Hello,

We supply handling equipment to builders of painting lines, and they fit it into their own booths. We need a six-axis spray painting arm for them, 300 a year. It should be a middle-priced product: dependable, but not a premium one.

The arm carries a 6 kg spray gun, measured at the tool face. It must reach at least 1,250 mm from its vertical axis to the wrist. A typical job is a flat panel 1.2 m wide, sprayed from 0.9 to 1.4 m above the floor. The gun stays square to the panel, with the wrist 0.9 m in front of the vertical axis. The arm must also turn at least 150° each way to a second station. We need 130°/s or more on the three main axes and 200°/s on the wrist axes, and a return to a taught point within 0.5 mm.

Our customers' floors have four M12 anchors on a 650 mm square. The foot must stay within 850 x 850 mm, and the complete machine under 260 kg. Guns are mounted on an ISO 9409-1-40-4-M6 face.

The control cabinet is a separate order. The supply is 220 V, with 3 kW for the arm. All lines should be connected at the back. The 6 bar air that triggers the gun must be switched on the arm and led up to the elbow, where our gun hoses begin.

Only water-borne coatings are sprayed, so the booth has no explosive atmosphere. There is paint mist and wiping down: IP54, 5 to 45 °C. After a weekend switched off, the arm must still know its position. If the control fails, the three main axes must be stopped mechanically.

Regards,
Purchasing, painting equipment

# The design

**Where the shoulder has to be**

The panel sets the geometry. Its far top corner puts the wrist 900 mm ahead and 600 mm aside, so 1,082 mm from the waist axis, at a height of 1,400 mm. I place the shoulder 145 mm ahead of the waist. If the arm stands directly on the floor, its shoulder is 470 mm up, and the corner is √(937² + 930²) = 1,320 mm away. On a pedestal 434 mm high the shoulder is at 904 mm and the same corner is only 1,060 mm away.

I choose an upper arm of 630 mm. The forearm is 620 mm long and lies 155 mm above the elbow axis, which makes 639 mm to the wrist. Stretched out, that is 1,269 mm from the shoulder: enough from the pedestal, too short from the floor. So the pedestal stays. Total reach is 145 + 1,269 = 1,414 mm.

The pedestal is a welded box of S235: a 750 mm square floor plate, a 280 mm square column of two bent channels, four gussets and a top plate. The top plate is faced and reamed after welding, so that weld distortion doesn't reach the arm's seat.

**What the joints carry**

I estimate the links with their drives at 18 kg (upper arm), 15 kg (elbow), 8 kg (forearm and fork) and 3 kg (wrist). Stretched level with the gun's 6 kg, the shoulder holds 9.81 × (18×0.32 + 15×0.66 + 8×1.10 + 3×1.27 + 6×1.38) = about 360 N·m. The elbow holds about 105 N·m.

| Axis | Holds | Drive, rated | Reducer, rated |
|---|---|---|---|
| Shoulder | 360 N·m | 490 N·m | 600 N·m |
| Elbow | 105 N·m | 167 N·m | 167 N·m |
| Roll and bend, from the gun | 7 N·m | 38 and 34 N·m | 63 and 34 N·m |
| Flange | gun's offset | 19 N·m | 22 N·m |

The flange drive can hold 6 kg up to 19 / 58.9 = 0.32 m off its axis.

The main axes get cycloidal reducers, geared 121 to 1 in all. At 3,000 rpm that gives 149°/s. The wrist axes get strain wave units of 80 to 1, for 225°/s. Both kinds have little play and their own main bearings, so I need no separate joint bearings except one opposite the bend reducer.

The upper arm stands on one side of the turret. A yoke would need a second bearing at the shoulder and would close off the motor's side. The price of one side is a sideways tilt: 32 kg about 0.11 m from the shoulder bearing is 35 N·m, against the 2,000 N·m that the unit allows. The waist unit sees about 430 N·m from the arm and gun at rest, against 1,764 N·m. At the shoulder drive's peak it is 1,450 + 71 = 1,521 N·m, and the pull of the accelerated arm has yet to be added.

**Keeping the middles of the axes free**

The lines must pass joints that turn 165° and 150° each way. A motor on the waist axis would be simplest, but it would sit where the cables want to go. I use a hollow reducer instead, driven from the side by a 25:93 spur pair. The cables rise through a steel tube of 40 mm bore. Between a tie on the turret and a clip in the base, 945 mm hang free and twist by 165° / 0.945 m = 175° a metre. Wire rated for this twist has still to be specified.

The roll axis is the same case. Its motor lies 60 mm below the axis and drives a hollow unit by belt. The two wrist looms run along the axis through a plastic sleeve and the forearm tube. Brackets tie them at both ends, with 478 mm free between: 150° / 0.478 m = 314° a metre. Ordinary wire won't take that, so from the couplings in the elbow on I specify torsion-grade wire for 360° a metre.

At the bend axis, a motor in line with its reducer would reach past 140 mm on one side of the wrist, as the cheek floor is 46 mm out and the motor is 95 mm long. I put it 127.5 mm behind, across the fork, with a belt. The fork is then 170 mm wide over its covers. The last loom passes the bend axis through a hollow trunnion, with a coil of two turns that takes up the movement.

Between turret and elbow, the lines of axes 3 to 6 and the gun's air run in one 38 mm conduit through the upper arm. The valve sits on the turret, and its air ends at the elbow's rear cover. Power, signals, air and earth all arrive at one panel behind the base.

**Castings at 300 a year**

The housings are hollow, with seats on several sides. Die casting tools are hard to repay at this volume, and welded housings would need many pieces and still all the machining. I take sand castings with 1° draft and 3 mm of stock on the main machined faces. Base and turret are ductile iron: they are stiff, and their mass stays near the waist. Every casting further out is A356, because the shoulder has to lift it.

The upper arm is a box, closed between its two openings, with walls of about 8 mm. Counting only 46 mm of each side wall at its waist, the section modulus is 2 × 8 × 46 × 63² / 68 = 43,000 mm³. The shoulder's peak of 1,450 N·m then gives 34 MPa, about a fifth of the yield. Fatigue, the openings' edges and the stop's blow must be worked out before release.

Plates and brackets are laser cut, and round pieces are turned. The tool flange is C45, with the standard's 40 mm bolt circle.

**Stopping when the control doesn't**

All three main axes have buffers 2.5° past their ranges. At the waist, a lug on the turret first squeezes a rubber buffer and then bends a soft steel pin, which is replaced afterwards.

Shoulder and elbow have little room outside, so their stops are inside the arm's hubs. A steel dog on the reducer's case meets tongues of soft aluminium. The shoulder's tongue is 10 × 22 mm and yields at 220 mm² × 105 MPa = 23 kN. The drive can push with 1,450 / 0.084 = 17 kN, and with the stretched arm's weight behind it (1,450 + 340) / 0.084 = 21 kN. That is too close to show that the tongue holds; the alloy's least yield must be checked. A blow at full speed does crush it. The cost is that the arm must come off to change a spent buffer.

**Building and servicing it**

The waist reducer is screwed under the turret, the turret to the base, and this unit to the pedestal on two locating pins. The shoulder drive and the upper arm follow. The elbow is built at the bench, with its belt laid on before the roll motor goes in. The wrist is built into the fork, which is then pushed into the forearm tube. The wrist looms' contacts are clicked into their couplings only after they have passed the sleeve, because the couplings don't fit through it. Later the couplings let the roll belt be changed.

Every motor has a brake and an absolute encoder. A lithium cell keeps the encoders counting: 0.6 mA over a 65-hour weekend takes 39 mAh. It sits on its own small cover in the rear panel, so a change of cell leaves the panel in place.

**Check against the brief**

- Payload, 6 kg: met on rated torque at full stretch. The peak torques, such as 1,450 N·m through a 600 N·m reducer, must be confirmed with the reducer's supplier.
- Reach, 1,250 mm: met, 1,414 mm.
- Panel: met; the farthest corner needs 1,060 of 1,269 mm.
- Turning 150° each way: met, 165°.
- Speed: met, 148 and 222°/s against 130 and 200°/s.
- Return within 0.5 mm: to be tested. The spur pair's play of 0.2 mm at 69.75 mm radius, divided by 32.54, is 0.12 mm at full reach; the reducers add theirs.
- Foot and anchors: met, 750 of 850 mm square, with holes on the 650 mm square.
- Mass under 260 kg: to be tested. 231 kg is an estimate, based on the mass of a similar arm.
- Tool face: met, four M6 on 40 mm, with a 50 mm spigot.
- 220 V: met, all six motors are rated for it. 3 kW: to be tested. The motors add up to 4.25 kW, but the hardest steady lift at the shoulder takes 360 N·m × 2.58 rad/s = 0.93 kW.
- Lines at the back, switched air at the elbow: met.
- IP54 and 5 to 45 °C: to be tested. Covers have gaskets, and the waist has a lip seal and a felt wiper.
- Position after a weekend: met, 39 mAh of an AA lithium cell's 2,400 or so.
- Mechanical stops: fitted on all three axes; not met at the shoulder, to be tested on all three. In a full-speed blow of about 40 kN, one dowel of the shoulder's dog takes about 46 kN, and the waist unit sees 3.4 kN·m of tilting against its 1,764 N·m. Before release, the shoulder's stop must be changed so that it still holds against the drive and the arm's weight, but keeps a full-speed blow within what the waist unit and the dowel can take. The model still has the unchanged stop.
- Middle price at 300 a year: not costed; castings, machining and drives have to be priced.
- Dependable: not shown. The reducers' life has to be worked out for the typical job.

Weak spots remain. The wrist looms need a twist test. The three wrist axes have no mechanical stops, and the control alone keeps the fork off the pedestal: closer stops or a buffer there must be added. The arm has no purge, so it must never be sold for solvent paint.

design.py (build123d, millimetres) builds the pieces and their assembly, and ends with product, the parts list, where each made piece names the folder of its shop programs. Its other words: bodies: what moves as one, the first standing still; joins: how the copies of a body hold; joints: a tree, each at 0 in the pose drawn; stops: copies that meet at the end of a range; couples: gears, screws, belts and cables; cables: drawn only; order: each copy with the way it comes from, and how far; show: about six seconds of the product at work; stands: false if it is held, hung or bolted down; mounted: what a wall, door or bench holds; in_place: wound, tied or threaded where it sits; yearly: how many are made in a year; spec: the ratings, loads, sizes and flows of such a product; drives: what moves each axis; tools: tool points with their payload; tolerances: datums, sizes and fits that matter, by piece. Part 1 of 6:

FILE: design.py
"""Six-axis spray painting arm, 6 kg, on its welded pedestal. x is forward, y runs along the shoulder axis toward the motor covers."""

import math
from functools import cache
from typing import NamedTuple

from build123d import *


# ---------------------------------------------------------------- Outlines, faces and machined features

UP, DOWN, FRONT, BACK, LEFT, RIGHT = (0, 0, 1), (0, 0, -1), (1, 0, 0), (-1, 0, 0), (0, 1, 0), (0, -1, 0)
PITCH = {3: 0.5, 4: 0.7, 5: 0.8, 6: 1, 8: 1.25, 10: 1.5, 12: 1.75}
CLEAR = {3: 3.4, 4: 4.5, 5: 5.5, 6: 6.6, 8: 9, 10: 11, 12: 14}
HEAD = {3: 5.5, 4: 7, 5: 8.5, 6: 10, 8: 13, 10: 16, 12: 18}  # ISO 4762
KEY = {3: 2.5, 4: 3, 5: 4, 6: 5, 8: 6, 10: 8, 12: 10}
SUNK_HEAD = 2.24  # ISO 10642, in thread diameters
DRILL_POINT = 0.3  # 118 degrees, in diameters
DRAFT = 1  # degrees, on all sand castings
STOCK = 3  # on cast faces that are machined
LEAD = 0.8  # lead-in chamfer of pilots
PLAY, WIDE_PLAY, KEY_PLAY = 0.04, 0.08, 0.1  # off the diameter of a spigot, of one over 160, and off the width of a key
MOTOR_PLAY = 0.02  # off a motor's pilot, which is ground to h7
PIN_FIT = 0.03  # reamed under a dowel that is pressed in, and over one that slips
SLOT_TRAVEL = 0.5  # each way, of a dowel in its slot
EDGE_BREAK = 0.4  # off the cut edges that a hand meets
GASKET_T, GASKET = 1, 0.85  # as cut, and as squeezed
MARK_L, MARK_W, MARK_T, SMALL_MARK_L, SMALL_MARK_W = 18, 8, 1.5, 10, 5
ON_BASE = (Align.CENTER, Align.CENTER, Align.MIN)


def face(way, x=0, y=0, z=0):
    """The plane through a point that looks along way. Its first axis is x, or y if it looks along x."""
    return Plane((x, y, z), x_dir=LEFT if way[0] else FRONT, z_dir=way)


def behind(plane, depth):
    """The face that lies depth under plane and looks the other way."""
    return Plane(plane.offset(-depth).origin, x_dir=plane.x_dir, z_dir=-plane.z_dir)


def polar(radius, angle, u=0, v=0):
    return u + radius * math.cos(math.radians(angle)), v + radius * math.sin(math.radians(angle))


def ring(circle, count, start=0):
    return [polar(circle / 2, start + 360 * k / count) for k in range(count)]


def corners(half_u, half_v, u=0, v=0):
    return [(u + a * half_u, v + b * half_v) for a, b in ((1, 1), (-1, 1), (-1, -1), (1, -1))]


def flipped(points):
    """The same points or outline, seen from the other side of the piece."""
    return [(u, -v, *rest) for u, v, *rest in points[::-1]]


# An outline is a list of circles (u, v, radius), anticlockwise, joined by their tangents; a negative radius is a hollow.
def disc(diameter, u=0, v=0):
    return [(u, v, diameter / 2)]


def oblong(width, height, radius, u=0, v=0):
    return [(*centre, radius) for centre in corners(width / 2 - radius, height / 2 - radius, u, v)]


def rounded(points):
    """The outline of a polygon whose corners (u, v, radius) are rounded."""
    circles = []
    for before, (u, v, radius), after in zip(points[-1:] + points, points, points[1:] + points[:1]):
        a, b = (Vector(p[0] - u, p[1] - v).normalized() for p in (before, after))
        centre = Vector(u, v) + (a + b) * (radius / a.cross(b).length)
        circles.append((centre.X, centre.Y, math.copysign(radius, b.cross(a).Z)))
    return circles


def sector(inner, outer, start, end, corner, setback=0):
    """The outline of a part of a ring, between two angles. Its ends are parallel to those radii, and setback inside them."""
    def rounding(r, angle, way):
        return *polar(r, angle + way * math.degrees(math.asin((corner + setback) / r))), corner

    near, far = inner + corner + 0.01, outer - corner + 0.01
    return [rounding(far, start, 1), (0, 0, outer), rounding(far, end, -1), rounding(near, end, -1), (0, 0, -inner), rounding(near, start, 1)]


def keyhole(radius, half, rear, corner, blend):
    """The outline of a disc with a band that runs back to rear."""
    reach = -math.sqrt((radius + blend + 1) ** 2 - (half + blend) ** 2)
    return [(0, 0, radius), (reach, half + blend, -blend), (rear + corner, half - corner, corner), (rear + corner, corner - half, corner), (reach, -half - blend, -blend)]


def grown(circles, by):
    return [(u, v, radius + by) for u, v, radius in circles]


def shifted(circles, du, dv):
    return [(u + du, v + dv, radius) for u, v, radius in circles]


def tangents(circles):
    """Start and end of each straight run of an outline."""
    runs = []
    for (u0, v0, r0), (u1, v1, r1) in zip(circles, circles[1:] + circles[:1]):
        out = math.degrees(math.atan2(v1 - v0, u1 - u0) - math.acos((r0 - r1) / math.hypot(u1 - u0, v1 - v0)))
        runs.append((polar(r0, out, u0, v0), polar(r1, out, u1, v1)))
    return runs


def outline(circles, plane=Plane.XY):
    with BuildSketch(plane) as sketch:
        if len(circles) == 1:
            with Locations(circles[0][:2]):
                Circle(circles[0][2])
        else:
            runs = tangents(circles)
            with BuildLine():
                for (start, end), (following, _) in zip(runs, runs[1:] + runs[:1]):
                    TangentArc(end, following, tangent=Line(start, end) % 1)
            make_face()
    return sketch.sketch


def lean(height):
    """What the draft takes off an outline over this height."""
    return height * math.tan(math.radians(DRAFT))


def prism(circles, plane, height, edge=0, draft=DRAFT):
    """A drafted body that stands on plane, with its top edge rounded."""
    with BuildPart() as body:
        extrude(outline(circles), amount=height, taper=draft)
        if edge:
            fillet(body.edges().group_by(Axis.Z)[-1], edge)
    return body.part.moved(plane.location)


def slab(circles, half, edge=0, draft=DRAFT):
    """A body with an outline in x and z, drafted both ways from its parting at y = 0."""
    with BuildPart() as body:
        add(prism(circles, face(RIGHT), half, edge, draft))
        mirror(about=Plane.XZ)
    return body.part


def turned(profile, plane=Plane.XY):
    """A round body about the normal of plane, from corners (radius, height) or (radius, height, fillet)."""
    with BuildPart() as body:
        with BuildSketch(Plane.XZ) as section:
            with BuildLine():
                Polyline(*[corner[:2] for corner in profile], close=True)
            make_face()
            for r, h, *radius in profile:
                if radius:
                    fillet(section.vertices().sort_by_distance((r, h, 0))[0], radius[0])
        revolve(axis=Axis.Z)
    return body.part.moved(plane.location)


def blended(body, other, radius):
    """Two bodies as one, with a fillet where they meet."""
    both = body + other
    return both.fillet(radius, new_edges(body, other, combined=both))


def chamfered(profile):
    """A turned profile in which corners (radius, height, size) are chamfered."""
    points = []
    for before, (r, h, *size), after in zip(profile[-1:] + profile, profile, profile[1:] + profile[:1]):
        for other in (before, after) if size else ():
            step = Vector(other[0] - r, other[1] - h).normalized() * size[0]
            points.append((r + step.X, h + step.Y))
        points += [] if size else [(r, h)]
    return points


def fit(diameter):
    """The radius of a spigot that goes into a bore of this diameter."""
    return (diameter - (WIDE_PLAY if diameter > 160 else PLAY)) / 2


class Flat(NamedTuple):
    """A milled face or pocket floor: what stands on it within the outline is taken away."""
    name: str
    face: Plane
    outline: list
    height: float = STOCK + 2


class Bore(NamedTuple):
    """A stepped round seat: (diameter, depth) or (diameter, depth, lead-in) from the face inward."""
    name: str
    face: Plane
    steps: list

    def profile(self):
        points, top = [(0, 0)], 0
        for d, depth, *lead in self.steps:
            points += [(d / 2 + lead[0], -top), (d / 2, -top - lead[0])] if lead else [(d / 2, -top)]
            points.append((d / 2, -depth))
            top = depth
        return points + [(0, -top)]

    def floor(self, step=0):
        return self.face.offset(-self.steps[step][1])


class Holes(NamedTuple):
    """Holes for one size of screw or pin. kind: clear, sunk (countersunk), tap, ream or plain; sink: diameter and depth of a counterbore."""
    name: str
    face: Plane
    at: list
    kind: str
    size: float
    depth: float
    sink: tuple = (0, 0)
    fine: float = 0

    def pitch(self):
        return self.fine or PITCH[self.size]

    def drill(self):
        """Diameter and full depth of the drilled hole."""
        if self.kind == "tap":
            return round(self.size - self.pitch() + 0.001, 1), self.depth + 2.5 * self.pitch()
        if self.kind == "ream":
            return round(self.size) - 0.25, self.depth + 1
        return (self.size if self.kind == "plain" else CLEAR[self.size]), self.depth

    def profile(self):
        d, depth = self.drill()
        points = [(0, 0)]
        if self.sink[0]:
            points += [(self.sink[0] / 2, 0), (self.sink[0] / 2, -self.sink[1])]
        if self.kind == "sunk":
            points += [(SUNK_HEAD * self.size / 2, 0), (d / 2, (d - SUNK_HEAD * self.size) / 2)]
        elif self.kind in ("tap", "ream"):
            points += [(self.size / 2, -self.sink[1]), (self.size / 2, -self.depth), (d / 2, -self.depth)]
        else:
            points += [(d / 2, -self.sink[1])]
        return points + [(d / 2, -depth), (0, -depth - DRILL_POINT * d)]

    def seats(self, lift=0):
        """Where the screws' heads bear."""
        return [self.face.location * Pos(u, v, lift - self.sink[1]) for u, v in self.at]


class Dowel(NamedTuple):
    """A pin that clocks a flange on its pilot. Half of it is pressed into one side, and the other side slips over the rest."""
    d: int
    length: int
    at: tuple
    land: float = 0  # of a diamond pin, which is relieved toward the pilot; without it, a plain ISO 2338 pin

    def hole(self, plane, facing=False, pressed=False, depth=0):
        """facing: plane looks at the flange on which the pin's place is given."""
        return Holes("dowel", plane, flipped([self.at]) if facing else [self.at], "ream", self.d + (-PIN_FIT if pressed else PIN_FIT), depth or self.length / 2 + 1)

    def angle(self):
        return math.degrees(math.atan2(self.at[1], self.at[0]))

    def slot(self, plane, facing=False):
        """It points at the pilot, so that the pin sets the angle alone."""
        ends, depth = [(*polar(way * SLOT_TRAVEL, self.angle(), *self.at), (self.d + PLAY) / 2) for way in (-1, 1)], self.length / 2 + 1
        return Flat("dowel slot", plane.offset(-depth), flipped(ends) if facing else ends, depth)

    def place(self, frame, z=0):
        """A diamond pin's relieved half lies under z."""
        turn = Rot(0, 0, self.angle() + 90) if self.land else Location()
        return frame * Pos(*self.at, z) * turn * Pos(0, 0, -self.length / 2)


def machine(*features):
    """Cuts the features out of the part that is being built."""
    cuts = []
    for feature in features:
        if isinstance(feature, Flat):
            cuts.append(prism(feature.outline, feature.face, feature.height, draft=0))
        elif isinstance(feature, Bore):
            cuts.append(turned(feature.profile(), feature.face))
        else:
            hole = turned(feature.profile())
            cuts += [hole.moved(seat) for seat in feature.seats(feature.sink[1])]
    add(cuts, mode=Mode.SUBTRACT)


def mark_flat(plane, radius, angle, depth=MARK_W + 1):
    """The flat for a zero mark on a barrel, milled from the barrel's end face."""
    floor = Plane(plane.offset(-depth).location * Rot(0, 0, angle))
    return Flat("flat for the zero mark", floor, oblong(14, MARK_L + 16, 5.5, 7 + round(math.sqrt(radius**2 - (MARK_L / 2 + 1.5) ** 2), 1)), depth + STOCK + 1)


def mark_seat(flat, width=MARK_W):
    u, _, corner = flat.outline[1]
    return flat.face.location * Pos(u - corner, 0, (width + 1) / 2) * Rot(0, 90, 0)


def small_mark_flat(radius, z):
    """The flat for a zero mark of axis 6, from that height on a rim of that radius."""
    depth = round(math.sqrt(radius**2 - (SMALL_MARK_L / 2 + 0.5) ** 2), 1)
    return Flat("flat for the zero mark", Plane(Pos(0, 0, z) * Rot(0, 0, TWIST_MARK)), oblong(14, SMALL_MARK_L + 16, 5.5, 7 + depth), SMALL_MARK_W + 1)


def sheet(circles, thickness, *cutouts, holes=(), size=0):
    """A flat piece with windows and screw holes."""
    with BuildPart() as flat:
        with BuildSketch():
            add(outline(circles))
            for cutout in [*cutouts, *[disc(CLEAR[size], *centre) for centre in holes]]:
                add(outline(cutout), mode=Mode.SUBTRACT)
        extrude(amount=thickness)
    return flat.part


# ---------------------------------------------------------------- Axes

PEDESTAL_H = 434
SHOULDER_X, SHOULDER_H = 145, 470  # axis 2, ahead of axis 1 and above the mounting face
UPPER_ARM_L = 630
ELBOW_RISE = 155  # axis 4 above axis 3
FOREARM_L = 620  # axis 3 to the wrist centre, along axis 4
FLANGE_DROP = 113  # wrist centre to the tool face
SEAM = 1  # running gap between two links
WAIST_RANGE, SHOULDER_RANGE, ELBOW_RANGE = (-165, 165), (-70, 120), (-75, 60)
OVERRUN = 2.5  # degrees from the end of a range to its buffer

SHOULDER_Z = PEDESTAL_H + SHOULDER_H
ELBOW_Z = SHOULDER_Z + UPPER_ARM_L
FOREARM_Z = ELBOW_Z + ELBOW_RISE
WRIST_X = SHOULDER_X + FOREARM_L

# ---------------------------------------------------------------- Bought drives


class Servo(NamedTuple):
    """A housed AC servo motor with brake and encoder. Its flange face is z = 0 and its shaft points up."""
    rating: str
    size: float
    pilot: float
    pilot_h: float
    circle: float
    screw: int
    flange_t: float
    stator_l: float
    brake_l: float
    encoder_l: float
    encoder_d: float
    shaft_d: float
    shaft_l: float
    key: float
    cable: float
    grams: int
    screws: int = 4
    nose: float = 2  # how far the plug stands past its socket, in cable diameters

    def holes(self):
        return ring(self.circle, self.screws, 45)

    def outlet(self):
        """Where the cable leaves the plug, along y."""
        return Vector(max(self.size / 2 - 0.7 * self.cable, self.encoder_d / 2 + 0.8 * self.cable), self.nose * self.cable, -self.stator_l - self.brake_l - self.encoder_l / 2)

    def end_screw(self):
        return 6 if self.shaft_d > 12 else 3


WAIST_MOTOR = Servo("1.5 kW, 4.8 N m, 3000 rpm, brake 5 N m", 90, 80, 3, 100, 6, 10, 96, 38, 24, 58, 19, 40, 6, 10, 5400)
SHOULDER_MOTOR = Servo("1.5 kW, 4.8 N m, 3000 rpm, brake 8 N m", 130, 110, 4.5, 145, 8, 14, 116, 44, 34, 92, 22, 55, 8, 10, 8500)
ELBOW_MOTOR = Servo("750 W, 2.4 N m, 3000 rpm, brake 3.2 N m", 80, 70, 3, 90, 6, 8, 84, 34, 24, 54, 19, 35, 6, 8, 3100)
BELT_MOTOR = Servo("200 W, 0.64 N m, 3000 rpm, brake 1.5 N m", 60, 50, 3, 70, 4, 7, 52, 25, 18, 40, 11, 30, 4, 7, 1200)
FLANGE_MOTOR = Servo("100 W, 0.32 N m, 3000 rpm, brake 0.32 N m", 40, 30, 2.5, 46, 4, 5, 56, 26, 16, 24, 8, 25, 3, 6, 640, screws=2, nose=0.6)
SHAFT_SHOULDER = 5  # motor face to the shoulder that a gear bears on


class Cycloid(NamedTuple):
    """A two-stage cycloidal reducer. Its flange seats on z = 0 and its output looks up."""
    rating: str
    flange: float
    flange_t: float
    circle: float
    screw: int
    body: float
    pilot_h: float
    output: float
    out_circle: float
    out_screw: int
    hub: float
    seal: float
    motor: Servo
    motor_depth: float
    grams: int

    def case_holes(self):
        return ring(self.circle, CASE_SCREWS, CASE_PITCH / 2)

    def output_holes(self):
        return ring(self.out_circle, 12, 15)

    def case_ring(self):
        return self.body + 3

    def output_ring(self):
        return self.out_circle - 2 * self.out_screw - CORD

    def case_dowel(self):
        return Dowel(6, 16, (self.circle / 2, 0))

    def output_dowel(self):
        return Dowel(self.out_screw - 2, 16, (self.out_circle / 2 + 4, 0))


SHOULDER_GEAR = Cycloid("size 60, 121 to 1, 600 N m, tilting moment 2000 N m", 183, 20, 168, 8, 150, 12, 126, 100, 10, 35, 52, SHOULDER_MOTOR, 36, 8900)
ELBOW_GEAR = Cycloid("size 20, 121 to 1, 167 N m, tilting moment 882 N m", 145, 17, 131, 6, 115, 10, 92, 70, 8, 30, 47, ELBOW_MOTOR, 34, 4700)
CYCLOID_RATIO, CYCLOID_BODY_H, CYCLOID_OUTPUT_H, CYCLOID_STEM_H = 121, 48, 56, 44
CASE_SCREWS = 16
CASE_PITCH = 360 / CASE_SCREWS
SEAL_W, CORD = 7, 2  # lip seals, O-rings
GROOVE_W, GROOVE_DEPTH = 2.65, 1.5

# Hollow cycloidal reducer of the waist: the carrier stands on the base, the case turns with the turret.
WAIST_RATIO = 32.54
WAIST_FLANGE, WAIST_FLANGE_T, WAIST_CASE, WAIST_PILOT_H, WAIST_CASE_H = 222, 20, 182, 12, 50
WAIST_CARRIER, WAIST_CARRIER_H, WAIST_HUB, WAIST_HUB_BORE = 172, 58, 66, 54
WAIST_CASE_HOLES, WAIST_CARRIER_HOLES = ring(208, 8, 22.5), ring(125, 9)
WAIST_HUB_FLANGE, WAIST_HUB_H, WAIST_HUB_SPIGOT, WAIST_HUB_HOLES = 86, 25, 58, ring(74, 6, 30)
WAIST_RACE, WAIST_CASE_RING, WAIST_CARRIER_RING = 156, 187, 106
WAIST_SUMP, WAIST_SUMP_H = 102, 3  # the recess in the carrier's foot, where the grease leaves it
WAIST_CASE_DOWEL, WAIST_CARRIER_DOWEL = Dowel(8, 16, (0, -104)), Dowel(8, 16, polar(72, 20), land=1.5)
MODULE, PINION_TEETH, GEAR_TEETH, BACKLASH = 1.5, 25, 93, 0.1
GEAR_CENTRES = MODULE * (PINION_TEETH + GEAR_TEETH) / 2

WAVE_RATIO = 80
# Hollow strain wave unit 25 of axis 4
ROLL_FLANGE, ROLL_FLANGE_T, ROLL_BODY, ROLL_DEPTH, ROLL_OUTPUT, ROLL_OUTPUT_H = 115, 9, 90, 27.5, 76, 21
ROLL_BORE, ROLL_SHAFT, ROLL_INPUT, ROLL_INPUT_H = 29, 35, 42, 33.5
ROLL_CASE_HOLES, ROLL_OUTPUT_HOLES, ROLL_INPUT_HOLES = ring(102, 12, 15), ring(57, 12), ring(35.5, 6)
ROLL_DOWEL = Dowel(4, 10, polar(33.5, 15))
# Flat strain wave unit 20 of axis 5, with an input shaft
BEND_FLANGE, BEND_FLANGE_T, BEND_BODY, BEND_BODY_H, BEND_LID_H, BEND_OUTPUT, BEND_OUTPUT_H = 88, 7, 70, 11, 11, 56, 15
BEND_CASE_HOLES, BEND_OUTPUT_HOLES = ring(79, 8, 22.5), ring(42, 8, 22.5)
BEND_DOWEL = Dowel(4, 10, (22, 0))
BEND_DOWEL_SINK = 1.5  # it is pressed so much deeper into the wrist body, and passes between the cheeks with it
# Flat strain wave unit 17 of axis 6
TWIST_FLANGE, TWIST_FLANGE_T, TWIST_BODY, TWIST_BODY_H, TWIST_SPIGOT, TWIST_OUTPUT, TWIST_OUTPUT_H = 76, 6, 59, 26, 48, 47, 29
TWIST_CASE_HOLES, TWIST_OUTPUT_HOLES, TWIST_CASE_RING, TWIST_OUTPUT_RING = ring(67, 6), ring(34, 8, 22.5), 52, 20
TWIST_DOWEL = Dowel(3, 8, (-19, 0))
TWIST_MARK = 15  # degrees from straight ahead

# HTD 3M belts, 9 wide; both stages are 1 to 1
BELT_PITCH, BELT_W, BELT_BACK, BELT_LAND = 3, 9, 0.8, 0.38
BELT_TOOTH = [(0.4, 1.1), (0.8, 0.6), (0.95, 0)]
PULLEY_GROOVE = [(0.55, 1.3), (0.95, 0.75), (1.15, 0)]
PULLEY_W, PULLEY_FLANGE_T, PULLEY_HUB, PULLEY_HUB_L = 12, 1, 22, 7
ROLL_TEETH, ROLL_CENTRES = 50, 60
BEND_TEETH, BEND_CENTRES = 30, 127.5
MOTOR_PLATE_T, BELT_TRAVEL = 5, 2

# ---------------------------------------------------------------- Pedestal

FLOOR, FLOOR_T, FLOOR_CORNER = 750, 10, 20
ANCHORS, ANCHOR_H = corners(325, 325), 42
COLUMN, COLUMN_T, COLUMN_BEND = 280, 6, 8
TOP_PLATE, TOP_PLATE_T, TOP_PLATE_CORNER, TOP_PLATE_VENT = 372, 11, 10, 60
COLUMN_H = PEDESTAL_H - FLOOR_T - TOP_PLATE_T
GUSSET_L, GUSSET_H, GUSSET_T, GUSSET_TOE = 82, 90, 8, 4
GUSSET = [(0, 0), (GUSSET_L, 0), (GUSSET_L, GUSSET_TOE), (GUSSET_TOE, GUSSET_H), (0, GUSSET_H)]
FOOT_BOLTS, FOOT_SCREW, FOOT_PINS, FOOT_PIN = [(152, 122), (-142, 146), (-142, -146), (152, -122)], 12, [(120, 168), (120, -168)], 10
SPARE_PINS = [(-u, v) for u, v in FOOT_PINS]
FOOT_PIN_L, FOOT_PIN_TAPER, DIAMOND_LAND = 30, 8, 3  # one pin is round, and one is relieved toward it
TOP_PLATE_TAPS = Holes("foot screws", face(UP, z=TOP_PLATE_T), FOOT_BOLTS, "tap", FOOT_SCREW, TOP_PLATE_T + 5)
TOP_PLATE_PINS = Holes("foot dowels", face(UP, z=TOP_PLATE_T), FOOT_PINS, "ream", FOOT_PIN - PIN_FIT, TOP_PLATE_T + 2)
TOP_PLATE_FACING, TOP_PLATE_LAND, TOP_PLATE_CLAMPS = 1, (130, 80), [(50, 0), (-50, 0)]  # it is faced after welding, all but a land under the hollow of the base


def make_floor_plate():
    with BuildPart() as plate:
        with BuildSketch():
            RectangleRounded(FLOOR, FLOOR, FLOOR_CORNER)
            with Locations(*ANCHORS):
                Circle(CLEAR[12] / 2, mode=Mode.SUBTRACT)
        extrude(amount=FLOOR_T)
        chamfer(plate.faces().sort_by(Axis.Z)[-1].outer_wire().edges(), EDGE_BREAK)
    return plate.part


def make_column_half():
    with BuildPart() as channel:
        with BuildSketch():
            RectangleRounded(COLUMN, COLUMN, COLUMN_BEND + COLUMN_T)
            RectangleRounded(COLUMN - 2 * COLUMN_T, COLUMN - 2 * COLUMN_T, COLUMN_BEND, mode=Mode.SUBTRACT)
            split(bisect_by=Plane.XZ)
        extrude(amount=COLUMN_H)
    return channel.part


def make_gusset():
    with BuildPart() as gusset:
        with BuildSketch():
            Polygon(*GUSSET, align=None)
        extrude(amount=GUSSET_T)
    return gusset.part


def make_top_plate():
    with BuildPart() as plate:
        with BuildSketch():
            RectangleRounded(TOP_PLATE, TOP_PLATE, TOP_PLATE_CORNER)
        extrude(amount=TOP_PLATE_T)
        chamfer(plate.faces().filter_by(Plane.XY).edges(), EDGE_BREAK)
        Box(*TOP_PLATE_LAND, TOP_PLATE_T + TOP_PLATE_FACING, align=ON_BASE)
        pierce([(0, 0)], TOP_PLATE_VENT, 0, TOP_PLATE_T + TOP_PLATE_FACING)  # vents the column
        pierce(TOP_PLATE_CLAMPS, CLEAR[8], 0, TOP_PLATE_T + TOP_PLATE_FACING)
        machine(TOP_PLATE_TAPS, TOP_PLATE_PINS)
    return plate.part


# ---------------------------------------------------------------- Base: origin in the mounting face

BASE_H, BASE_WALL, BASE_PARTING = 238, 8, 15
FOOT, FOOT_T, FOOT_CORNER = 370, 20, 42
RELIEF_L, RELIEF_W, RELIEF_H = 110, 24, 5
DRUM_R = 165
REAR_BOX_X, REAR_BOX_W, REAR_BOX_H, REAR_WALL, REAR_STOCK, REAR_BLEND = -256, 236, 228, 12, 2, 200
WINDOW_W, WINDOW_H, WINDOW_Z = 184, 156, 121
DECK_Z, DECK_UNDERSIDE, DECK_RECESS = 130, 112, 5
TUBE_PILOT, TUBE_HOLES = 56, ring(70, 4, 45)
# The waist's lug squeezes the buffer by 5 and then bends the soft pin in its well: 165 J at about 12 kN in a stroke of 19. A bent pin is pulled out and replaced
STOP_X, STOP_PIN, STOP_GRIP, STOP_ROOT_Z, STOP_TOP_Z = -180, 20, 40, 208, 268
BUFFER_W, BUFFER_L, BUFFER_H, BUFFER_PRESS, STOP_WELL_L, STOP_BOSS_W = 24, 38, 59, 0.4, 40, 40
DRAIN_AT, DRAIN_BORE = (-48, 0), 6  # the waist's grease leaves by a hose to the panel
HARNESS_CLIP_R, HARNESS_CLIP_ANGLE = 65, 100  # of its screw under the deck
EARTH_ANGLE = -140  # of the earth screw under the deck
WAIST_MARK = -15  # degrees from straight ahead

PANEL_FACE = face(BACK, REAR_BOX_X, 0, WINDOW_Z)
PANEL = oblong(208, 184, 6)
PANEL_SCREWS = corners(98, 86) + [(98, 0), (-98, 0), (0, 86), (0, -86)]
BASE_SOLE = Flat("mounting face", face(DOWN), oblong(FOOT + 4, FOOT + 4, FOOT_CORNER))
BASE_RELIEFS = [Flat("relief", face(DOWN, z=RELIEF_H), oblong(*size, 10, *polar(FOOT / 2, angle)), RELIEF_H)
                for angle, size in zip((0, 90, 180, 270), 2 * [(RELIEF_W, RELIEF_L), (RELIEF_L, RELIEF_W)])]
BASE_RIM = Flat("rim", face(UP, z=BASE_H), disc(2 * DRUM_R + 4))
BASE_REAR = Flat("panel seat", PANEL_FACE, oblong(REAR_BOX_W + 10, REAR_BOX_H + 10, 10), 8)
BASE_SEAT = Bore("carrier seat and centre tube pilot", face(UP, z=DECK_Z + DECK_RECESS), [(WAIST_CARRIER, DECK_RECESS, LEAD), (TUBE_PILOT, DECK_Z + DECK_RECESS - DECK_UNDERSIDE + 1)])
BASE_UNDERSIDE = Bore("screw face", face(DOWN, z=DECK_UNDERSIDE - STOCK), [(148, STOCK), (TUBE_PILOT, STOCK + 2, LEAD)])
BASE_FOOT_HOLES = Holes("foot screws", face(UP, z=FOOT_T + 2), FOOT_BOLTS, "clear", FOOT_SCREW, FOOT_T + 3, (22, 5))
BASE_PIN_HOLES = Holes("dowel holes", face(DOWN), FOOT_PINS + SPARE_PINS, "ream", FOOT_PIN + PIN_FIT, FOOT_T + 3)
BASE_CARRIER_HOLES = Holes("carrier screws", BASE_UNDERSIDE.floor(), flipped(WAIST_CARRIER_HOLES), "clear", 10, DECK_Z - DECK_UNDERSIDE + 1)
BASE_TUBE_TAPS = Holes("centre tube screws", BASE_UNDERSIDE.floor(), TUBE_HOLES, "tap", 5, 11.5)
BASE_EARTH_TAP = Holes("earth screw", BASE_UNDERSIDE.floor(), [polar(54, EARTH_ANGLE)], "tap", 4, 8.5)
BASE_PANEL_TAPS = Holes("panel screws", PANEL_FACE, PANEL_SCREWS, "tap", 5, REAR_WALL + 7)
BASE_STOP_WELL = Flat("well of the stop", face(UP, STOP_X, 0, STOP_ROOT_Z), oblong(BUFFER_W, STOP_WELL_L, BUFFER_W / 2 - 0.5), REAR_BOX_H + 1 - STOP_ROOT_Z)
BASE_STOP_HOLE = Holes("stop pin", BASE_STOP_WELL.face, [(0, 0)], "ream", STOP_PIN, STOP_GRIP)
BASE_STOP_TAP = Holes("stop pin's set screw", face(BACK, STOP_X - STOP_BOSS_W / 2, 0, STOP_ROOT_Z - STOP_GRIP + 10), [(0, 0)], "tap", 6, (STOP_BOSS_W - STOP_PIN) / 2 + 3)
BASE_DOWEL_HOLE = WAIST_CARRIER_DOWEL.hole(BASE_SEAT.floor(), facing=True, pressed=True)
BASE_GREASE_TAP = Holes("grease drain", BASE_UNDERSIDE.floor(), [DRAIN_AT], "tap", 10, 9, fine=1)
BASE_GREASE_WAY = Holes("grease way", BASE_UNDERSIDE.floor(), [DRAIN_AT], "plain", DRAIN_BORE, DECK_Z - DECK_UNDERSIDE + 1)
BASE_CLIP_TAP = Holes("harness clip", BASE_UNDERSIDE.floor(), [polar(HARNESS_CLIP_R, HARNESS_CLIP_ANGLE)], "tap", 6, 10)
BASE_DRAINS = Holes("drain and clamping holes", face(UP, z=DECK_Z + DECK_RECESS), ring(260, 8, 22.5), "plain", 7, 16)
BASE_MARK = mark_flat(BASE_RIM.face, DRUM_R, WAIST_MARK)


def drum_outline(inset, level):
    """The drum with its rear box, in plan."""
    r, half, x, blend = DRUM_R + lean(BASE_H - level), REAR_BOX_W / 2, REAR_BOX_X - REAR_STOCK - lean(REAR_BOX_H - level), REAR_BLEND
    reach = -math.sqrt((r + blend + 0.2) ** 2 - (half + blend) ** 2)
    return grown([(0, 0, r), (reach, half + blend, -blend), (x + 14, half - 14, 14), (x + 14, 14 - half, 14), (reach, -half - blend, -blend)], -inset)


@cache
def base_outside():
    foot, foot_r = oblong(FOOT, FOOT, FOOT_CORNER), DRUM_R + lean(BASE_H - BASE_PARTING)
    with BuildPart() as body:
        add(prism(drum_outline(0.3, BASE_PARTING), face(UP, z=BASE_PARTING), REAR_BOX_H - BASE_PARTING, 5))
        add(prism(disc(2 * foot_r), face(UP, z=BASE_PARTING), BASE_H + STOCK - BASE_PARTING))
        add(turned([(0, BASE_PARTING), (foot_r + 9, BASE_PARTING), (foot_r + 9, FOOT_T - 0.5), (foot_r + 0.5, FOOT_T + 0.5, 7), (foot_r - 1.5, FOOT_T + 14), (0, FOOT_T + 14)]))  # blend into the foot
        add(prism(foot, face(UP, z=BASE_PARTING), FOOT_T - BASE_PARTING, 4))
        add(prism(foot, face(DOWN, z=BASE_PARTING), BASE_PARTING + STOCK))
    return body.part


@cache
def base_room():
    inner_r, floor = DRUM_R - BASE_WALL, BASE_PARTING + BASE_WALL
    with BuildPart() as room:
        add(turned([(0, -10), (inner_r - 10, -10), (inner_r - 10, FOOT_T - 6), (inner_r + 3.5, FOOT_T + 4, 6), (inner_r, BASE_H + 10), (0, BASE_H + 10)]))
        box_l = -REAR_BOX_X - REAR_WALL
        add(prism(oblong(box_l, REAR_BOX_W - 2 * BASE_WALL, 6, -box_l / 2), face(UP, z=floor), REAR_BOX_H - BASE_WALL - floor, 5))
        blends = prism(drum_outline(BASE_WALL + 1.5, floor), face(UP, z=floor + 6), REAR_BOX_H - BASE_WALL - floor - 7, 3)
        add(split(blends, face(FRONT, 15 - box_l), mode=Mode.PRIVATE))
        add(prism(oblong(WINDOW_W, WINDOW_H, 14), PANEL_FACE.offset(-20), 35, draft=0))
        top, under, rim = DECK_Z + DECK_RECESS, DECK_UNDERSIDE - STOCK, DRUM_R - 1
        deck = [(TUBE_PILOT / 2 - STOCK, under), (WAIST_CARRIER / 2 + 4, under, 6), (WAIST_CARRIER / 2 + 24, top - 12, 10), (rim, top - 12), (rim, top),
                (WAIST_CARRIER / 2 - STOCK, top), (WAIST_CARRIER / 2 - STOCK, DECK_Z + STOCK), (TUBE_PILOT / 2 - STOCK, DECK_Z + STOCK)]
        add(turned(deck), mode=Mode.SUBTRACT)
        add(prism(oblong(STOP_BOSS_W, STOP_WELL_L + 14, 19, STOP_X), face(DOWN, z=REAR_BOX_H), REAR_BOX_H - STOP_ROOT_Z + STOP_GRIP + 13, 6), mode=Mode.SUBTRACT)  # boss of the stop pin
    return room.part


def make_base():
    with BuildPart() as base:
        add(base_outside())
        add(base_room(), mode=Mode.SUBTRACT)
        machine(BASE_SOLE, *BASE_RELIEFS, BASE_RIM, BASE_REAR, BASE_SEAT, BASE_UNDERSIDE, BASE_MARK, BASE_DRAINS)
        machine(BASE_FOOT_HOLES, BASE_PIN_HOLES, BASE_CARRIER_HOLES, BASE_TUBE_TAPS, BASE_EARTH_TAP, BASE_PANEL_TAPS, BASE_STOP_WELL)
        machine(BASE_STOP_HOLE, BASE_STOP_TAP, BASE_DOWEL_HOLE, BASE_GREASE_TAP, BASE_GREASE_WAY, BASE_CLIP_TAP)
    return base.part


# ---------------------------------------------------------------- Turret: origin on axis 1, in the seam above the base

TURRET_Z = PEDESTAL_H + BASE_H + SEAM
BARREL_Z = SHOULDER_Z - TURRET_Z
TURRET_WALL, DISC_H, DISC_CROWN = 8, 41, 5
NECK_BLEND, RIB_BLEND, FOOT_BLEND = 8, 6, 5
PARTING_ROUND = 150  # where a barrel's two drafts meet
BARREL_R, BARREL_ARM_Y, BARREL_COVER_Y = 102, -94, 105
HOOD_X, HOOD_Z, HOOD_HALF, HOOD_SLOPE = -185, 139, 88, 22
NECK = [(38, 70, 92, 98), (56, 78, 83, 82), (84, 90, 79, 76), (120, 106, 81, 77), (160, 127, 86, 84), (200, 143, 90, 88)]  # height, centre, half length, half width
THROAT, THROAT_HALF = [(-10, 20, 8), (85, 20, 8), (125, 195, 8), (-10, 175, 8)], 72  # between the neck and the rear housing
RIB_X, RIB_T, RIB_H, RIB_HALF = 14, 36, 146, 140
# Each rib takes a DIN 580 M12 eye bolt (collar 30, eye 54 across). With the upper arm upright, the robot hangs from a spreader by the two and by a sling round the forearm.
EYE_Y, EYE_SEAT_Z, EYE_SEAT = 120, 140, 34
WEB_T = 10  # the disc's top runs on under the neck, and ties it to the reducer's boss
LUG_X, LUG_W, LUG_H = 184, 40, 26
LUG_WEB = 30  # across the groove of the disc: it backs the stop lug, and feeds it in the mould
FEED_PAD_W, FEED_PAD_T = 44, 7  # inside the wall, from the deck to the service pad, which it feeds
PAD_Y = 92
TAIL_U, TAIL_V, TAIL_R = -62, 118, 37  # the tail of the shoulder cover, behind and below axis 2
CONDUIT_X, CONDUIT_Z, CONDUIT_PORT, CONDUIT_HOLES = -46, 86, 50, ring(64, 4, 45)
VALVE_X, VALVE_Z, VALVE_HOLES = -128, 86, [(0, 29), (0, -29)]
VALVE_PORT, VALVE_PORTS, LEAD_PORT, LEAD_PORT_Z = 14.5, [(0, 0), (0, -17)], 6, 13  # for its inlet, its outlet and its lead
MOTOR_DECK_Z, GEAR_ROOM_Z, CASE_SEAT_Z, CASE_BOSS_R = 15, -6, -51, 120
TUBE_D, TUBE_SEAL, TUBE_SEAL_W = 50, 72, 8
SHOULDER_MARK, ELBOW_MARK = 12, 22  # degrees below straight ahead
GREASE_OUTLET_DEPTH, SHOULDER_OUTLET, ELBOW_OUTLET = 22, 157.5, 202.5  # behind the reducer's seat, and degrees above straight ahead

SHOULDER_FACE = face(RIGHT, SHOULDER_X, BARREL_ARM_Y, BARREL_Z)
COVER_FACE = face(LEFT, SHOULDER_X, BARREL_COVER_Y, BARREL_Z)
COVER_SCREWS = [polar(BARREL_R - 8, angle) for angle in (0, -110, -200)] + [polar(TAIL_R - 13, 140, TAIL_U, TAIL_V)]
HOOD_L, HOOD_W = 226, 168
HOOD_FACE = Plane(Pos(HOOD_X, 0, HOOD_Z) * Rot(0, -HOOD_SLOPE, 0) * Pos(HOOD_L / 2 + 6, 0, 0))
HOOD_OPENING = oblong(HOOD_L - 30, HOOD_W - 32, 18)
HOOD_SCREWS = corners(HOOD_L / 2 - 13, HOOD_W / 2 - 11) + [(0, HOOD_W / 2 - 11), (0, 11 - HOOD_W / 2)]
CONDUIT_FACE = face(RIGHT, CONDUIT_X, -PAD_Y, CONDUIT_Z)
VALVE_FACE = face(RIGHT, VALVE_X, -PAD_Y, VALVE_Z)
SERVICE_FACE = face(LEFT, -88, PAD_Y, 114)
CONDUIT_PAD, VALVE_PAD, SERVICE_PAD = oblong(90, 87, 12, -4, 4.5), oblong(22, 74, 4), oblong(66, 44, 4)


def reducer_seat(gear, plane):
    """What a barrel needs for a cycloidal reducer, its lip seal and its motor."""
    motor, recess = gear.motor, gear.pilot_h + 1
    motor_face = behind(plane, gear.motor_depth)
    return (Bore("reducer pilot and seal seat", plane, [(gear.body, recess, LEAD), (gear.seal, recess + SEAL_W + 0.5, LEAD), (gear.seal - 8, gear.motor_depth)]),
            Holes("reducer screws", plane, gear.case_holes(), "tap", gear.screw, 2 * gear.screw + 3),
            Bore("motor face and pilot", motor_face.offset(STOCK), [(motor.circle + 2.75 * motor.screw + 3, STOCK), (motor.pilot, STOCK + motor.pilot_h + 1, LEAD)]),
            Holes("motor screws", motor_face, motor.holes(), "tap", motor.screw, 14))


def grease_outlet(gear, plane, radius, angle):
    """Grease goes in at the reducer's output, and comes out here, on its motor side."""
    reach = gear.body / 2 - 12
    mouth = Plane(plane.offset(-GREASE_OUTLET_DEPTH).location * Rot(0, 0, angle) * Pos(radius, 0, 0) * Rot(0, 90, 0))
    return (Holes("grease outlet", mouth, [(0, 0)], "tap", 10, 12, fine=1), Holes("grease way", mouth, [(0, 0)], "plain", DRAIN_BORE - 1, radius - reach),
            Holes("grease way", plane.offset(-gear.pilot_h - 1), [polar(reach, angle)], "plain", DRAIN_BORE + 1, GREASE_OUTLET_DEPTH - gear.pilot_h + 2))


def reducer_room(gear, plane):
    """The cored hollow of that seat."""
    r, recess, seal = gear.body / 2 - STOCK, gear.pilot_h + 1 - STOCK, gear.seal / 2 - 4 - STOCK
    return turned([(0, 10), (r, 10), (r, -recess, 3), (seal, -recess), (seal, -gear.motor_depth - 8), (0, -gear.motor_depth - 8)], plane)


TURRET_REDUCER_SEAT, TURRET_REDUCER_TAPS, TURRET_MOTOR_SEAT, TURRET_MOTOR_TAPS = reducer_seat(SHOULDER_GEAR, SHOULDER_FACE)
TURRET_GREASE_OUTLET = grease_outlet(SHOULDER_GEAR, SHOULDER_FACE, BARREL_R - 1, SHOULDER_OUTLET)
TURRET_SKIRT = Flat("skirt", face(DOWN), disc(2 * DRUM_R + 44))
TURRET_CASE_FACE = Flat("case seat", face(DOWN, z=CASE_SEAT_Z), disc(2 * CASE_BOSS_R + 4))
TURRET_CASE_PILOT = Bore("case pilot", TURRET_CASE_FACE.face, [(WAIST_CASE, WAIST_PILOT_H + 2, LEAD)])
TURRET_CASE_TAPS = Holes("case screws", TURRET_CASE_FACE.face, WAIST_CASE_HOLES, "tap", 10, 20)
TURRET_DOWEL_SLOTS = [WAIST_CASE_DOWEL.slot(TURRET_CASE_FACE.face), SHOULDER_GEAR.case_dowel().slot(SHOULDER_FACE)]
TURRET_EYE_TAPS = Holes("eye bolts", face(UP, RIB_X, 0, EYE_SEAT_Z), [(0, EYE_Y), (0, -EYE_Y)], "tap", 12, 24)
TURRET_EYE_SEATS = [Flat("seat of an eye bolt", face(way, RIB_X, way[1] * (EYE_Y - EYE_SEAT / 2), EYE_SEAT_Z + 11), oblong(RIB_T + 22, 22, 10.5), RIB_HALF - EYE_Y + EYE_SEAT / 2 + 1) for way in (RIGHT, LEFT)]
TURRET_DECK = Flat("motor deck", face(UP, z=MOTOR_DECK_Z), oblong(125, WAIST_MOTOR.size + 6, 11, -74.5))
TURRET_PINION_BORE = Bore("motor pilot", face(UP, -GEAR_CENTRES, 0, MOTOR_DECK_Z), [(WAIST_MOTOR.pilot, WAIST_MOTOR.pilot_h + 1, LEAD), (46, MOTOR_DECK_Z - GEAR_ROOM_Z + 1)])
TURRET_DECK_TAPS = Holes("waist motor screws", TURRET_PINION_BORE.face, WAIST_MOTOR.holes(), "tap", WAIST_MOTOR.screw, 12)
TURRET_BRACKET_TAPS = Holes("harness bracket", TURRET_DECK.face, TUBE_HOLES[1:3], "tap", 5, 6.5)
TURRET_DRAINS = Holes("clamping holes", face(UP, z=MOTOR_DECK_Z + STOCK), [(-86, 58), (-86, -58)], "plain", 7, MOTOR_DECK_Z + STOCK - CASE_SEAT_Z + STOCK)
TURRET_SEAL_SEAT = Bore("seal seat", face(DOWN, z=GEAR_ROOM_Z), [(TUBE_SEAL, TUBE_SEAL_W + 0.5, LEAD), (TUBE_D + 4, MOTOR_DECK_Z + STOCK + 1 - GEAR_ROOM_Z)])
TURRET_GREASE_TAPS = Holes("grease ports", TURRET_DECK.face, [(-27, 39), (-27, -39)], "tap", 10, MOTOR_DECK_Z - GEAR_ROOM_Z + 3, fine=1)
TURRET_ARM_FACE = Flat("reducer face", SHOULDER_FACE, disc(2 * BARREL_R + 4))
TURRET_COVER_FACE = Flat("cover face", COVER_FACE, [(0, 0, BARREL_R + 2), (TAIL_U, TAIL_V, TAIL_R + 4)])
TURRET_COVER_TAPS = Holes("cover screws", COVER_FACE, COVER_SCREWS, "tap", 5, 14)
TURRET_HOOD_FACE = Flat("hood seat", Plane(HOOD_FACE.location * Pos(0, PAD_Y, 0) * Rot(90, 0, 0)), oblong(HOOD_L + 34, 24, 10.1, -6, 12), 2 * PAD_Y)
TURRET_HOOD_TAPS = Holes("hood screws", HOOD_FACE, HOOD_SCREWS, "tap", 5, 12)
TURRET_CONDUIT_PAD = Flat("conduit pad", CONDUIT_FACE, oblong(156, 93, 10.5, -35.5, 4.5))
TURRET_CONDUIT_PORT = Bore("conduit port", CONDUIT_FACE, [(CONDUIT_PORT, 14, LEAD)])
TURRET_CONDUIT_TAPS = Holes("conduit plate screws", CONDUIT_FACE, CONDUIT_HOLES, "tap", 4, 14)
TURRET_VALVE_TAPS = Holes("valve screws", VALVE_FACE, VALVE_HOLES, "tap", 4, 14)
TURRET_VALVE_PORTS = [Holes("air ports", VALVE_FACE, VALVE_PORTS, "plain", VALVE_PORT, 14), Holes("valve lead", VALVE_FACE, [(0, LEAD_PORT_Z)], "plain", LEAD_PORT, 14)]
TURRET_SERVICE_PAD = Flat("service pad", SERVICE_FACE, grown(SERVICE_PAD, 2))
TURRET_SERVICE_TAPS = Holes("service pad", SERVICE_FACE, corners(23, 8), "tap", 6, 6)
TURRET_MARKS = [mark_flat(TURRET_SKIRT.face, DRUM_R, -WAIST_MARK), mark_flat(SHOULDER_FACE, BARREL_R + lean(BARREL_ARM_Y), -SHOULDER_MARK)]


def hood_line(x, above):
    """A corner at x, so far above the sloping seat of the hood."""
    return x, HOOD_Z + (x - HOOD_X) * math.tan(math.radians(HOOD_SLOPE)) + above / math.cos(math.radians(HOOD_SLOPE))


def neck(inset):
    with BuildPart() as body:
        for z, x, half_l, half_w in NECK:
            with BuildSketch(Plane((x, 0, z - inset * (z < DISC_H)), x_dir=BACK, z_dir=UP)):
                Ellipse(half_l - inset, half_w - inset)
        loft()
    return body.part


def rear_housing(inset, above):
    side = rounded([(HOOD_X + inset, 10, 8), (20 - inset, 10, 8), (20 - inset, 160 + inset, 10), (120, 200 + inset, 8), (*hood_line(80, above), 8), (*hood_line(HOOD_X + inset, above), 8)])
    with BuildPart() as body:
        add(slab(side, HOOD_HALF - inset, 4))
        r = DRUM_R - 3 - inset
        add(turned([(0, MOTOR_DECK_Z + STOCK), (r, MOTOR_DECK_Z + STOCK), (r, DISC_H + inset / 2), (r + 60, DISC_H + 54 + inset / 2), (r + 60, 300), (0, 300)]), mode=Mode.INTERSECT)
    return body.part

@cache
def turret_outside():
    arm_l, cover_l = STOCK - BARREL_ARM_Y, STOCK + BARREL_COVER_Y
    axis = face(LEFT, SHOULDER_X, 0, BARREL_Z)
    with BuildPart() as body:
        deck = turned([(0, CASE_SEAT_Z - STOCK), (CASE_BOSS_R, CASE_SEAT_Z - STOCK), (CASE_BOSS_R, -STOCK), (DRUM_R, -STOCK), (DRUM_R, DISC_H, 5), (0, DISC_H + DISC_CROWN)])
        barrel = turned([(0, -arm_l), (BARREL_R - lean(arm_l), -arm_l), (BARREL_R, 0, PARTING_ROUND), (BARREL_R - lean(cover_l), cover_l), (0, cover_l)], axis)
        add(blended(deck, blended(barrel, neck(0), NECK_BLEND), RIB_BLEND))
        housing, ribs = rear_housing(0, STOCK + 1), slab(oblong(RIB_T, RIB_H - 30, 8, RIB_X, RIB_H / 2 + 15), RIB_HALF, 5)
        crown = turned([(0, 0), (2 * DRUM_R, 0), (2 * DRUM_R, DISC_H - DISC_CROWN), (0, DISC_H + DISC_CROWN)])
        add(blended(crown, blended(housing, ribs, RIB_BLEND), FOOT_BLEND) & prism(disc(2 * DRUM_R - 12), Plane.XY, 2 * BARREL_Z, draft=0))
        add(housing)
        add(slab(rounded(THROAT), THROAT_HALF))
        add(prism([(-20, 40, 52), (TAIL_U, TAIL_V, TAIL_R + 1)], axis.offset(40), cover_l - 40))  # seat of the cover's tail
        add(slab(oblong(30, LUG_H, 3, LUG_X - 15, LUG_H / 2 + 2), LUG_W / 2, 2))  # stop lug
        add(prism(CONDUIT_PAD, CONDUIT_FACE.offset(-8), 8 + STOCK))
        add(prism(VALVE_PAD, VALVE_FACE.offset(-8), 8 + STOCK))
        add(prism(SERVICE_PAD, SERVICE_FACE.offset(-8), 8 + STOCK))
    return body.part


@cache
def turret_room():
    floor, depth = MOTOR_DECK_Z + STOCK, BARREL_COVER_Y - BARREL_ARM_Y - SHOULDER_GEAR.motor_depth - STOCK
    with BuildPart() as room:
        add(neck(TURRET_WALL))
        web = DISC_H - TURRET_WALL + WEB_T
        add(turned([(CASE_BOSS_R - 14, 0), (DRUM_R, 0), (DRUM_R, web), (CASE_BOSS_R - 14, web, 5)]), mode=Mode.SUBTRACT)
        add(rear_housing(TURRET_WALL, -16))
        x, _, z = SERVICE_FACE.origin
        add(prism(oblong(FEED_PAD_W, 2 * (TURRET_WALL + FEED_PAD_T), 6, x, HOOD_HALF), Plane.XY, z - 14, 5, draft=0), mode=Mode.SUBTRACT)
        add(prism(oblong(100, 2 * (THROAT_HALF - TURRET_WALL - 1), 8, 35), face(UP, z=floor), 185, draft=0))
        add(prism(disc(2 * BARREL_R - 4), COVER_FACE.offset(-depth - 50), 50, draft=0), mode=Mode.SUBTRACT)  # the wall between motor and reducer
        add(turned([(0, -depth), (BARREL_R - TURRET_WALL - 1, -depth, 5), (BARREL_R - TURRET_WALL - 1, 10), (0, 10)], COVER_FACE))
        add(prism([(-20, 40, 42), (TAIL_U, TAIL_V, TAIL_R - TURRET_WALL)], COVER_FACE.offset(-60), 70, draft=0))
        for u, v in COVER_SCREWS:
            add(prism(disc(18, u, v), COVER_FACE.offset(-26), 40, draft=0), mode=Mode.SUBTRACT)
        add(turned([(0, floor), (CASE_BOSS_R - 12, floor, 5), (CASE_BOSS_R - 12, DISC_H - TURRET_WALL + 1, 5), (0, DISC_H - TURRET_WALL + 4)]))
        add(prism(HOOD_OPENING, HOOD_FACE.offset(-24), 40, draft=0))
        add(reducer_room(SHOULDER_GEAR, SHOULDER_FACE))
    return room.part


@cache
def turret_underside():  # the gear chamber, and the groove that lightens the disc
    outer, top = DRUM_R - TURRET_WALL, DISC_H - TURRET_WALL
    with BuildPart() as room:
        add(turned([(CASE_BOSS_R, -10), (outer, -10), (outer, top, 6), (CASE_BOSS_R, top, 6)]))
        with Locations((-DRUM_R, 0, MOTOR_DECK_Z - 10)):
            Box(2 * DRUM_R - 120, 2 * HOOD_HALF, DISC_H, align=ON_BASE, mode=Mode.SUBTRACT)
        add(slab(oblong(DRUM_R - CASE_BOSS_R + 20, DISC_H, 5, (DRUM_R + CASE_BOSS_R) / 2, DISC_H / 2 + STOCK), LUG_WEB / 2, 4), mode=Mode.SUBTRACT)
        r, bore = WAIST_CASE / 2 - STOCK, TUBE_D / 2 - 1
        add(turned([(0, CASE_SEAT_Z - 10), (r, CASE_SEAT_Z - 10), (r, GEAR_ROOM_Z, 4), (bore, GEAR_ROOM_Z), (bore, MOTOR_DECK_Z + 8), (0, MOTOR_DECK_Z + 8)]))
        add(prism(disc(48, -GEAR_CENTRES), face(DOWN, z=GEAR_ROOM_Z), GEAR_ROOM_Z - CASE_SEAT_Z - WAIST_PILOT_H - 1, 2, draft=0))  # room of the pinion
    return room.part


def make_turret():
    with BuildPart() as turret:
        add(turret_outside())
        add([turret_room(), turret_underside()], mode=Mode.SUBTRACT)
        with BuildSketch(TURRET_SKIRT.face):
            Circle(TURRET_SKIRT.outline[0][2])
            Circle(CASE_BOSS_R + 10, mode=Mode.SUBTRACT)
        extrude(amount=TURRET_SKIRT.height, mode=Mode.SUBTRACT)
        machine(TURRET_CASE_FACE, TURRET_CASE_PILOT, TURRET_CASE_TAPS, TURRET_SEAL_SEAT, *TURRET_MARKS)
        machine(TURRET_DECK, TURRET_PINION_BORE, TURRET_DECK_TAPS, TURRET_BRACKET_TAPS, TURRET_GREASE_TAPS, TURRET_DRAINS, TURRET_HOOD_FACE, TURRET_HOOD_TAPS)
        machine(TURRET_ARM_FACE, TURRET_REDUCER_SEAT, TURRET_REDUCER_TAPS, TURRET_CONDUIT_PAD, TURRET_CONDUIT_PORT, TURRET_CONDUIT_TAPS, TURRET_VALVE_TAPS, *TURRET_VALVE_PORTS)
        machine(TURRET_COVER_FACE, TURRET_COVER_TAPS, TURRET_MOTOR_SEAT, TURRET_MOTOR_TAPS, TURRET_SERVICE_PAD, TURRET_SERVICE_TAPS)
        machine(*TURRET_GREASE_OUTLET, *TURRET_DOWEL_SLOTS, *TURRET_EYE_SEATS, TURRET_EYE_TAPS)
    return turret.part


# ---------------------------------------------------------------- Covers of the turret: their rims lie on z = 0

COVER_WALL, COVER_STOCK = 4, 2
HOOD_H, HOOD_EDGE = 16, 9
HOOD = oblong(HOOD_L, HOOD_W, 16)
HOOD_RIM = Flat("rim", face(DOWN), grown(HOOD, 2))
HOOD_HOLES = Holes("screws", face(UP, z=HOOD_H + 1), HOOD_SCREWS, "clear", 5, HOOD_H + 2, (10, 8))
COVER_R, COVER_STRAIGHT, COVER_H, COVER_TOP_R = 100, 42, 86, 68
COVER_TAIL, COVER_TAIL_TOP, TAIL_BLEND = [(-20, 40, 50), (TAIL_U, TAIL_V, TAIL_R - 0.5)], [(-22, 30, 30), (-52, 100, 15)], 20
COVER_RIM = Flat("rim", face(DOWN), flipped(TURRET_COVER_FACE.outline))
COVER_HOLES = Holes("screws", face(UP, z=COVER_H - 22), COVER_SCREWS, "clear", 5, COVER_H - 21, (13, COVER_H - 22 - 12))


@cache
def hood_outside():
    with BuildPart() as body:
        add(prism(HOOD, face(UP, z=-COVER_STOCK), HOOD_H + COVER_STOCK))
        chamfer(body.edges().group_by(Axis.Z)[-1], HOOD_EDGE)
    return body.part


@cache
def hood_room():
    return prism(HOOD_OPENING, face(UP, z=-COVER_STOCK - 1), HOOD_H + COVER_STOCK + 1 - COVER_WALL - 1, 5, draft=3)


def make_hood():
    with BuildPart() as hood:
        add(hood_outside())
        add(hood_room(), mode=Mode.SUBTRACT)
        machine(HOOD_RIM, HOOD_HOLES)
    return hood.part


def cover_body(inset, start):
    """The shoulder cover: a chamfered can with a tail over the motor's cable."""
    r, top, knee = COVER_R - inset, COVER_H - inset, COVER_STRAIGHT - inset / 3
    can = turned([(0, start), (r, start), (r - 2 * lean(knee), knee, 20), (COVER_TOP_R - 0.6 * inset, top), (0, top)])
    with BuildPart() as tail:
        loft([outline(grown(COVER_TAIL, -inset), face(UP, z=start)), outline(grown(COVER_TAIL_TOP, -inset), face(UP, z=top))], ruled=True)
    with BuildPart() as body:
        add(blended(can, tail.part, TAIL_BLEND + inset))
        fillet(body.edges().group_by(Axis.Z)[-1], 4)
    return body.part


@cache
def cover_outside():
    return cover_body(0, -COVER_STOCK)


@cache
def cover_room():
    with BuildPart() as room:
        add(cover_body(COVER_WALL + 1, -COVER_STOCK - 1))
        for u, v in flipped(COVER_SCREWS):
            add(prism(disc(24, u, v), face(DOWN, z=COVER_H), COVER_H + 10, draft=DRAFT), mode=Mode.SUBTRACT)
    return room.part


@cache
def make_shoulder_cover():
    with BuildPart() as cover:
        add(cover_outside())
        add(cover_room(), mode=Mode.SUBTRACT)
        machine(COVER_RIM, COVER_HOLES)
    return cover.part


# ---------------------------------------------------------------- Upper arm: origin on axis 2, in the middle plane of the robot

ARM_Y = BARREL_ARM_Y - SEAM
ARM_LEVELS = [(ARM_Y + STOCK, 100, 79, 54), (-117, 101, 80, 68), (-150, 100, 79, 67), (-172, 96, 73, 55), (-183, 90, 66, 34), (-200, 74, 54, 23)]  # y, lower hub, upper hub, half waist
ARM_WAIST_FROM, ARM_WAIST_TO, ARM_FLANK = 215, 460, 300
ARM_PARTING, ARM_OUTER_Y, ARM_FLOOR_Y = ARM_LEVELS[1][0], ARM_LEVELS[-1][0], -170
ARM_TUNNEL = [(-103, 50, 104, 85), (-119, 60, 104, 85), (-130, 60, 103, 84), (-149, 59, 100, 70), (-166, 49, 90, 54), (-176, 28, 66, 50), (-192, 19, 66, 50)]  # y, half width, from each axis
ARM_OPENINGS = [[(0, 0, 66), (0, 125, 22)], [(0, UPPER_ARM_L, 46), (0, UPPER_ARM_L - 99, 24)]]
CLIP_Z, CLIP_SCREW_X = 53, 31
ARM_EARTH_AT = (0, -24)
DOG_H, DOG_HALF, RECESS_HALF = 25, 35, 27.5  # the stops inside the hubs: height under the screws' heads, and degrees round the axis
BUFFER_SCREW, HEEL_PLAY, HEEL_BLEND = 4, 0.1, 5.5
ARM_INNER_FACE = Flat("joint face", face(LEFT, 0, ARM_Y), [(0, 0, 104), (0, -UPPER_ARM_L, 84)])
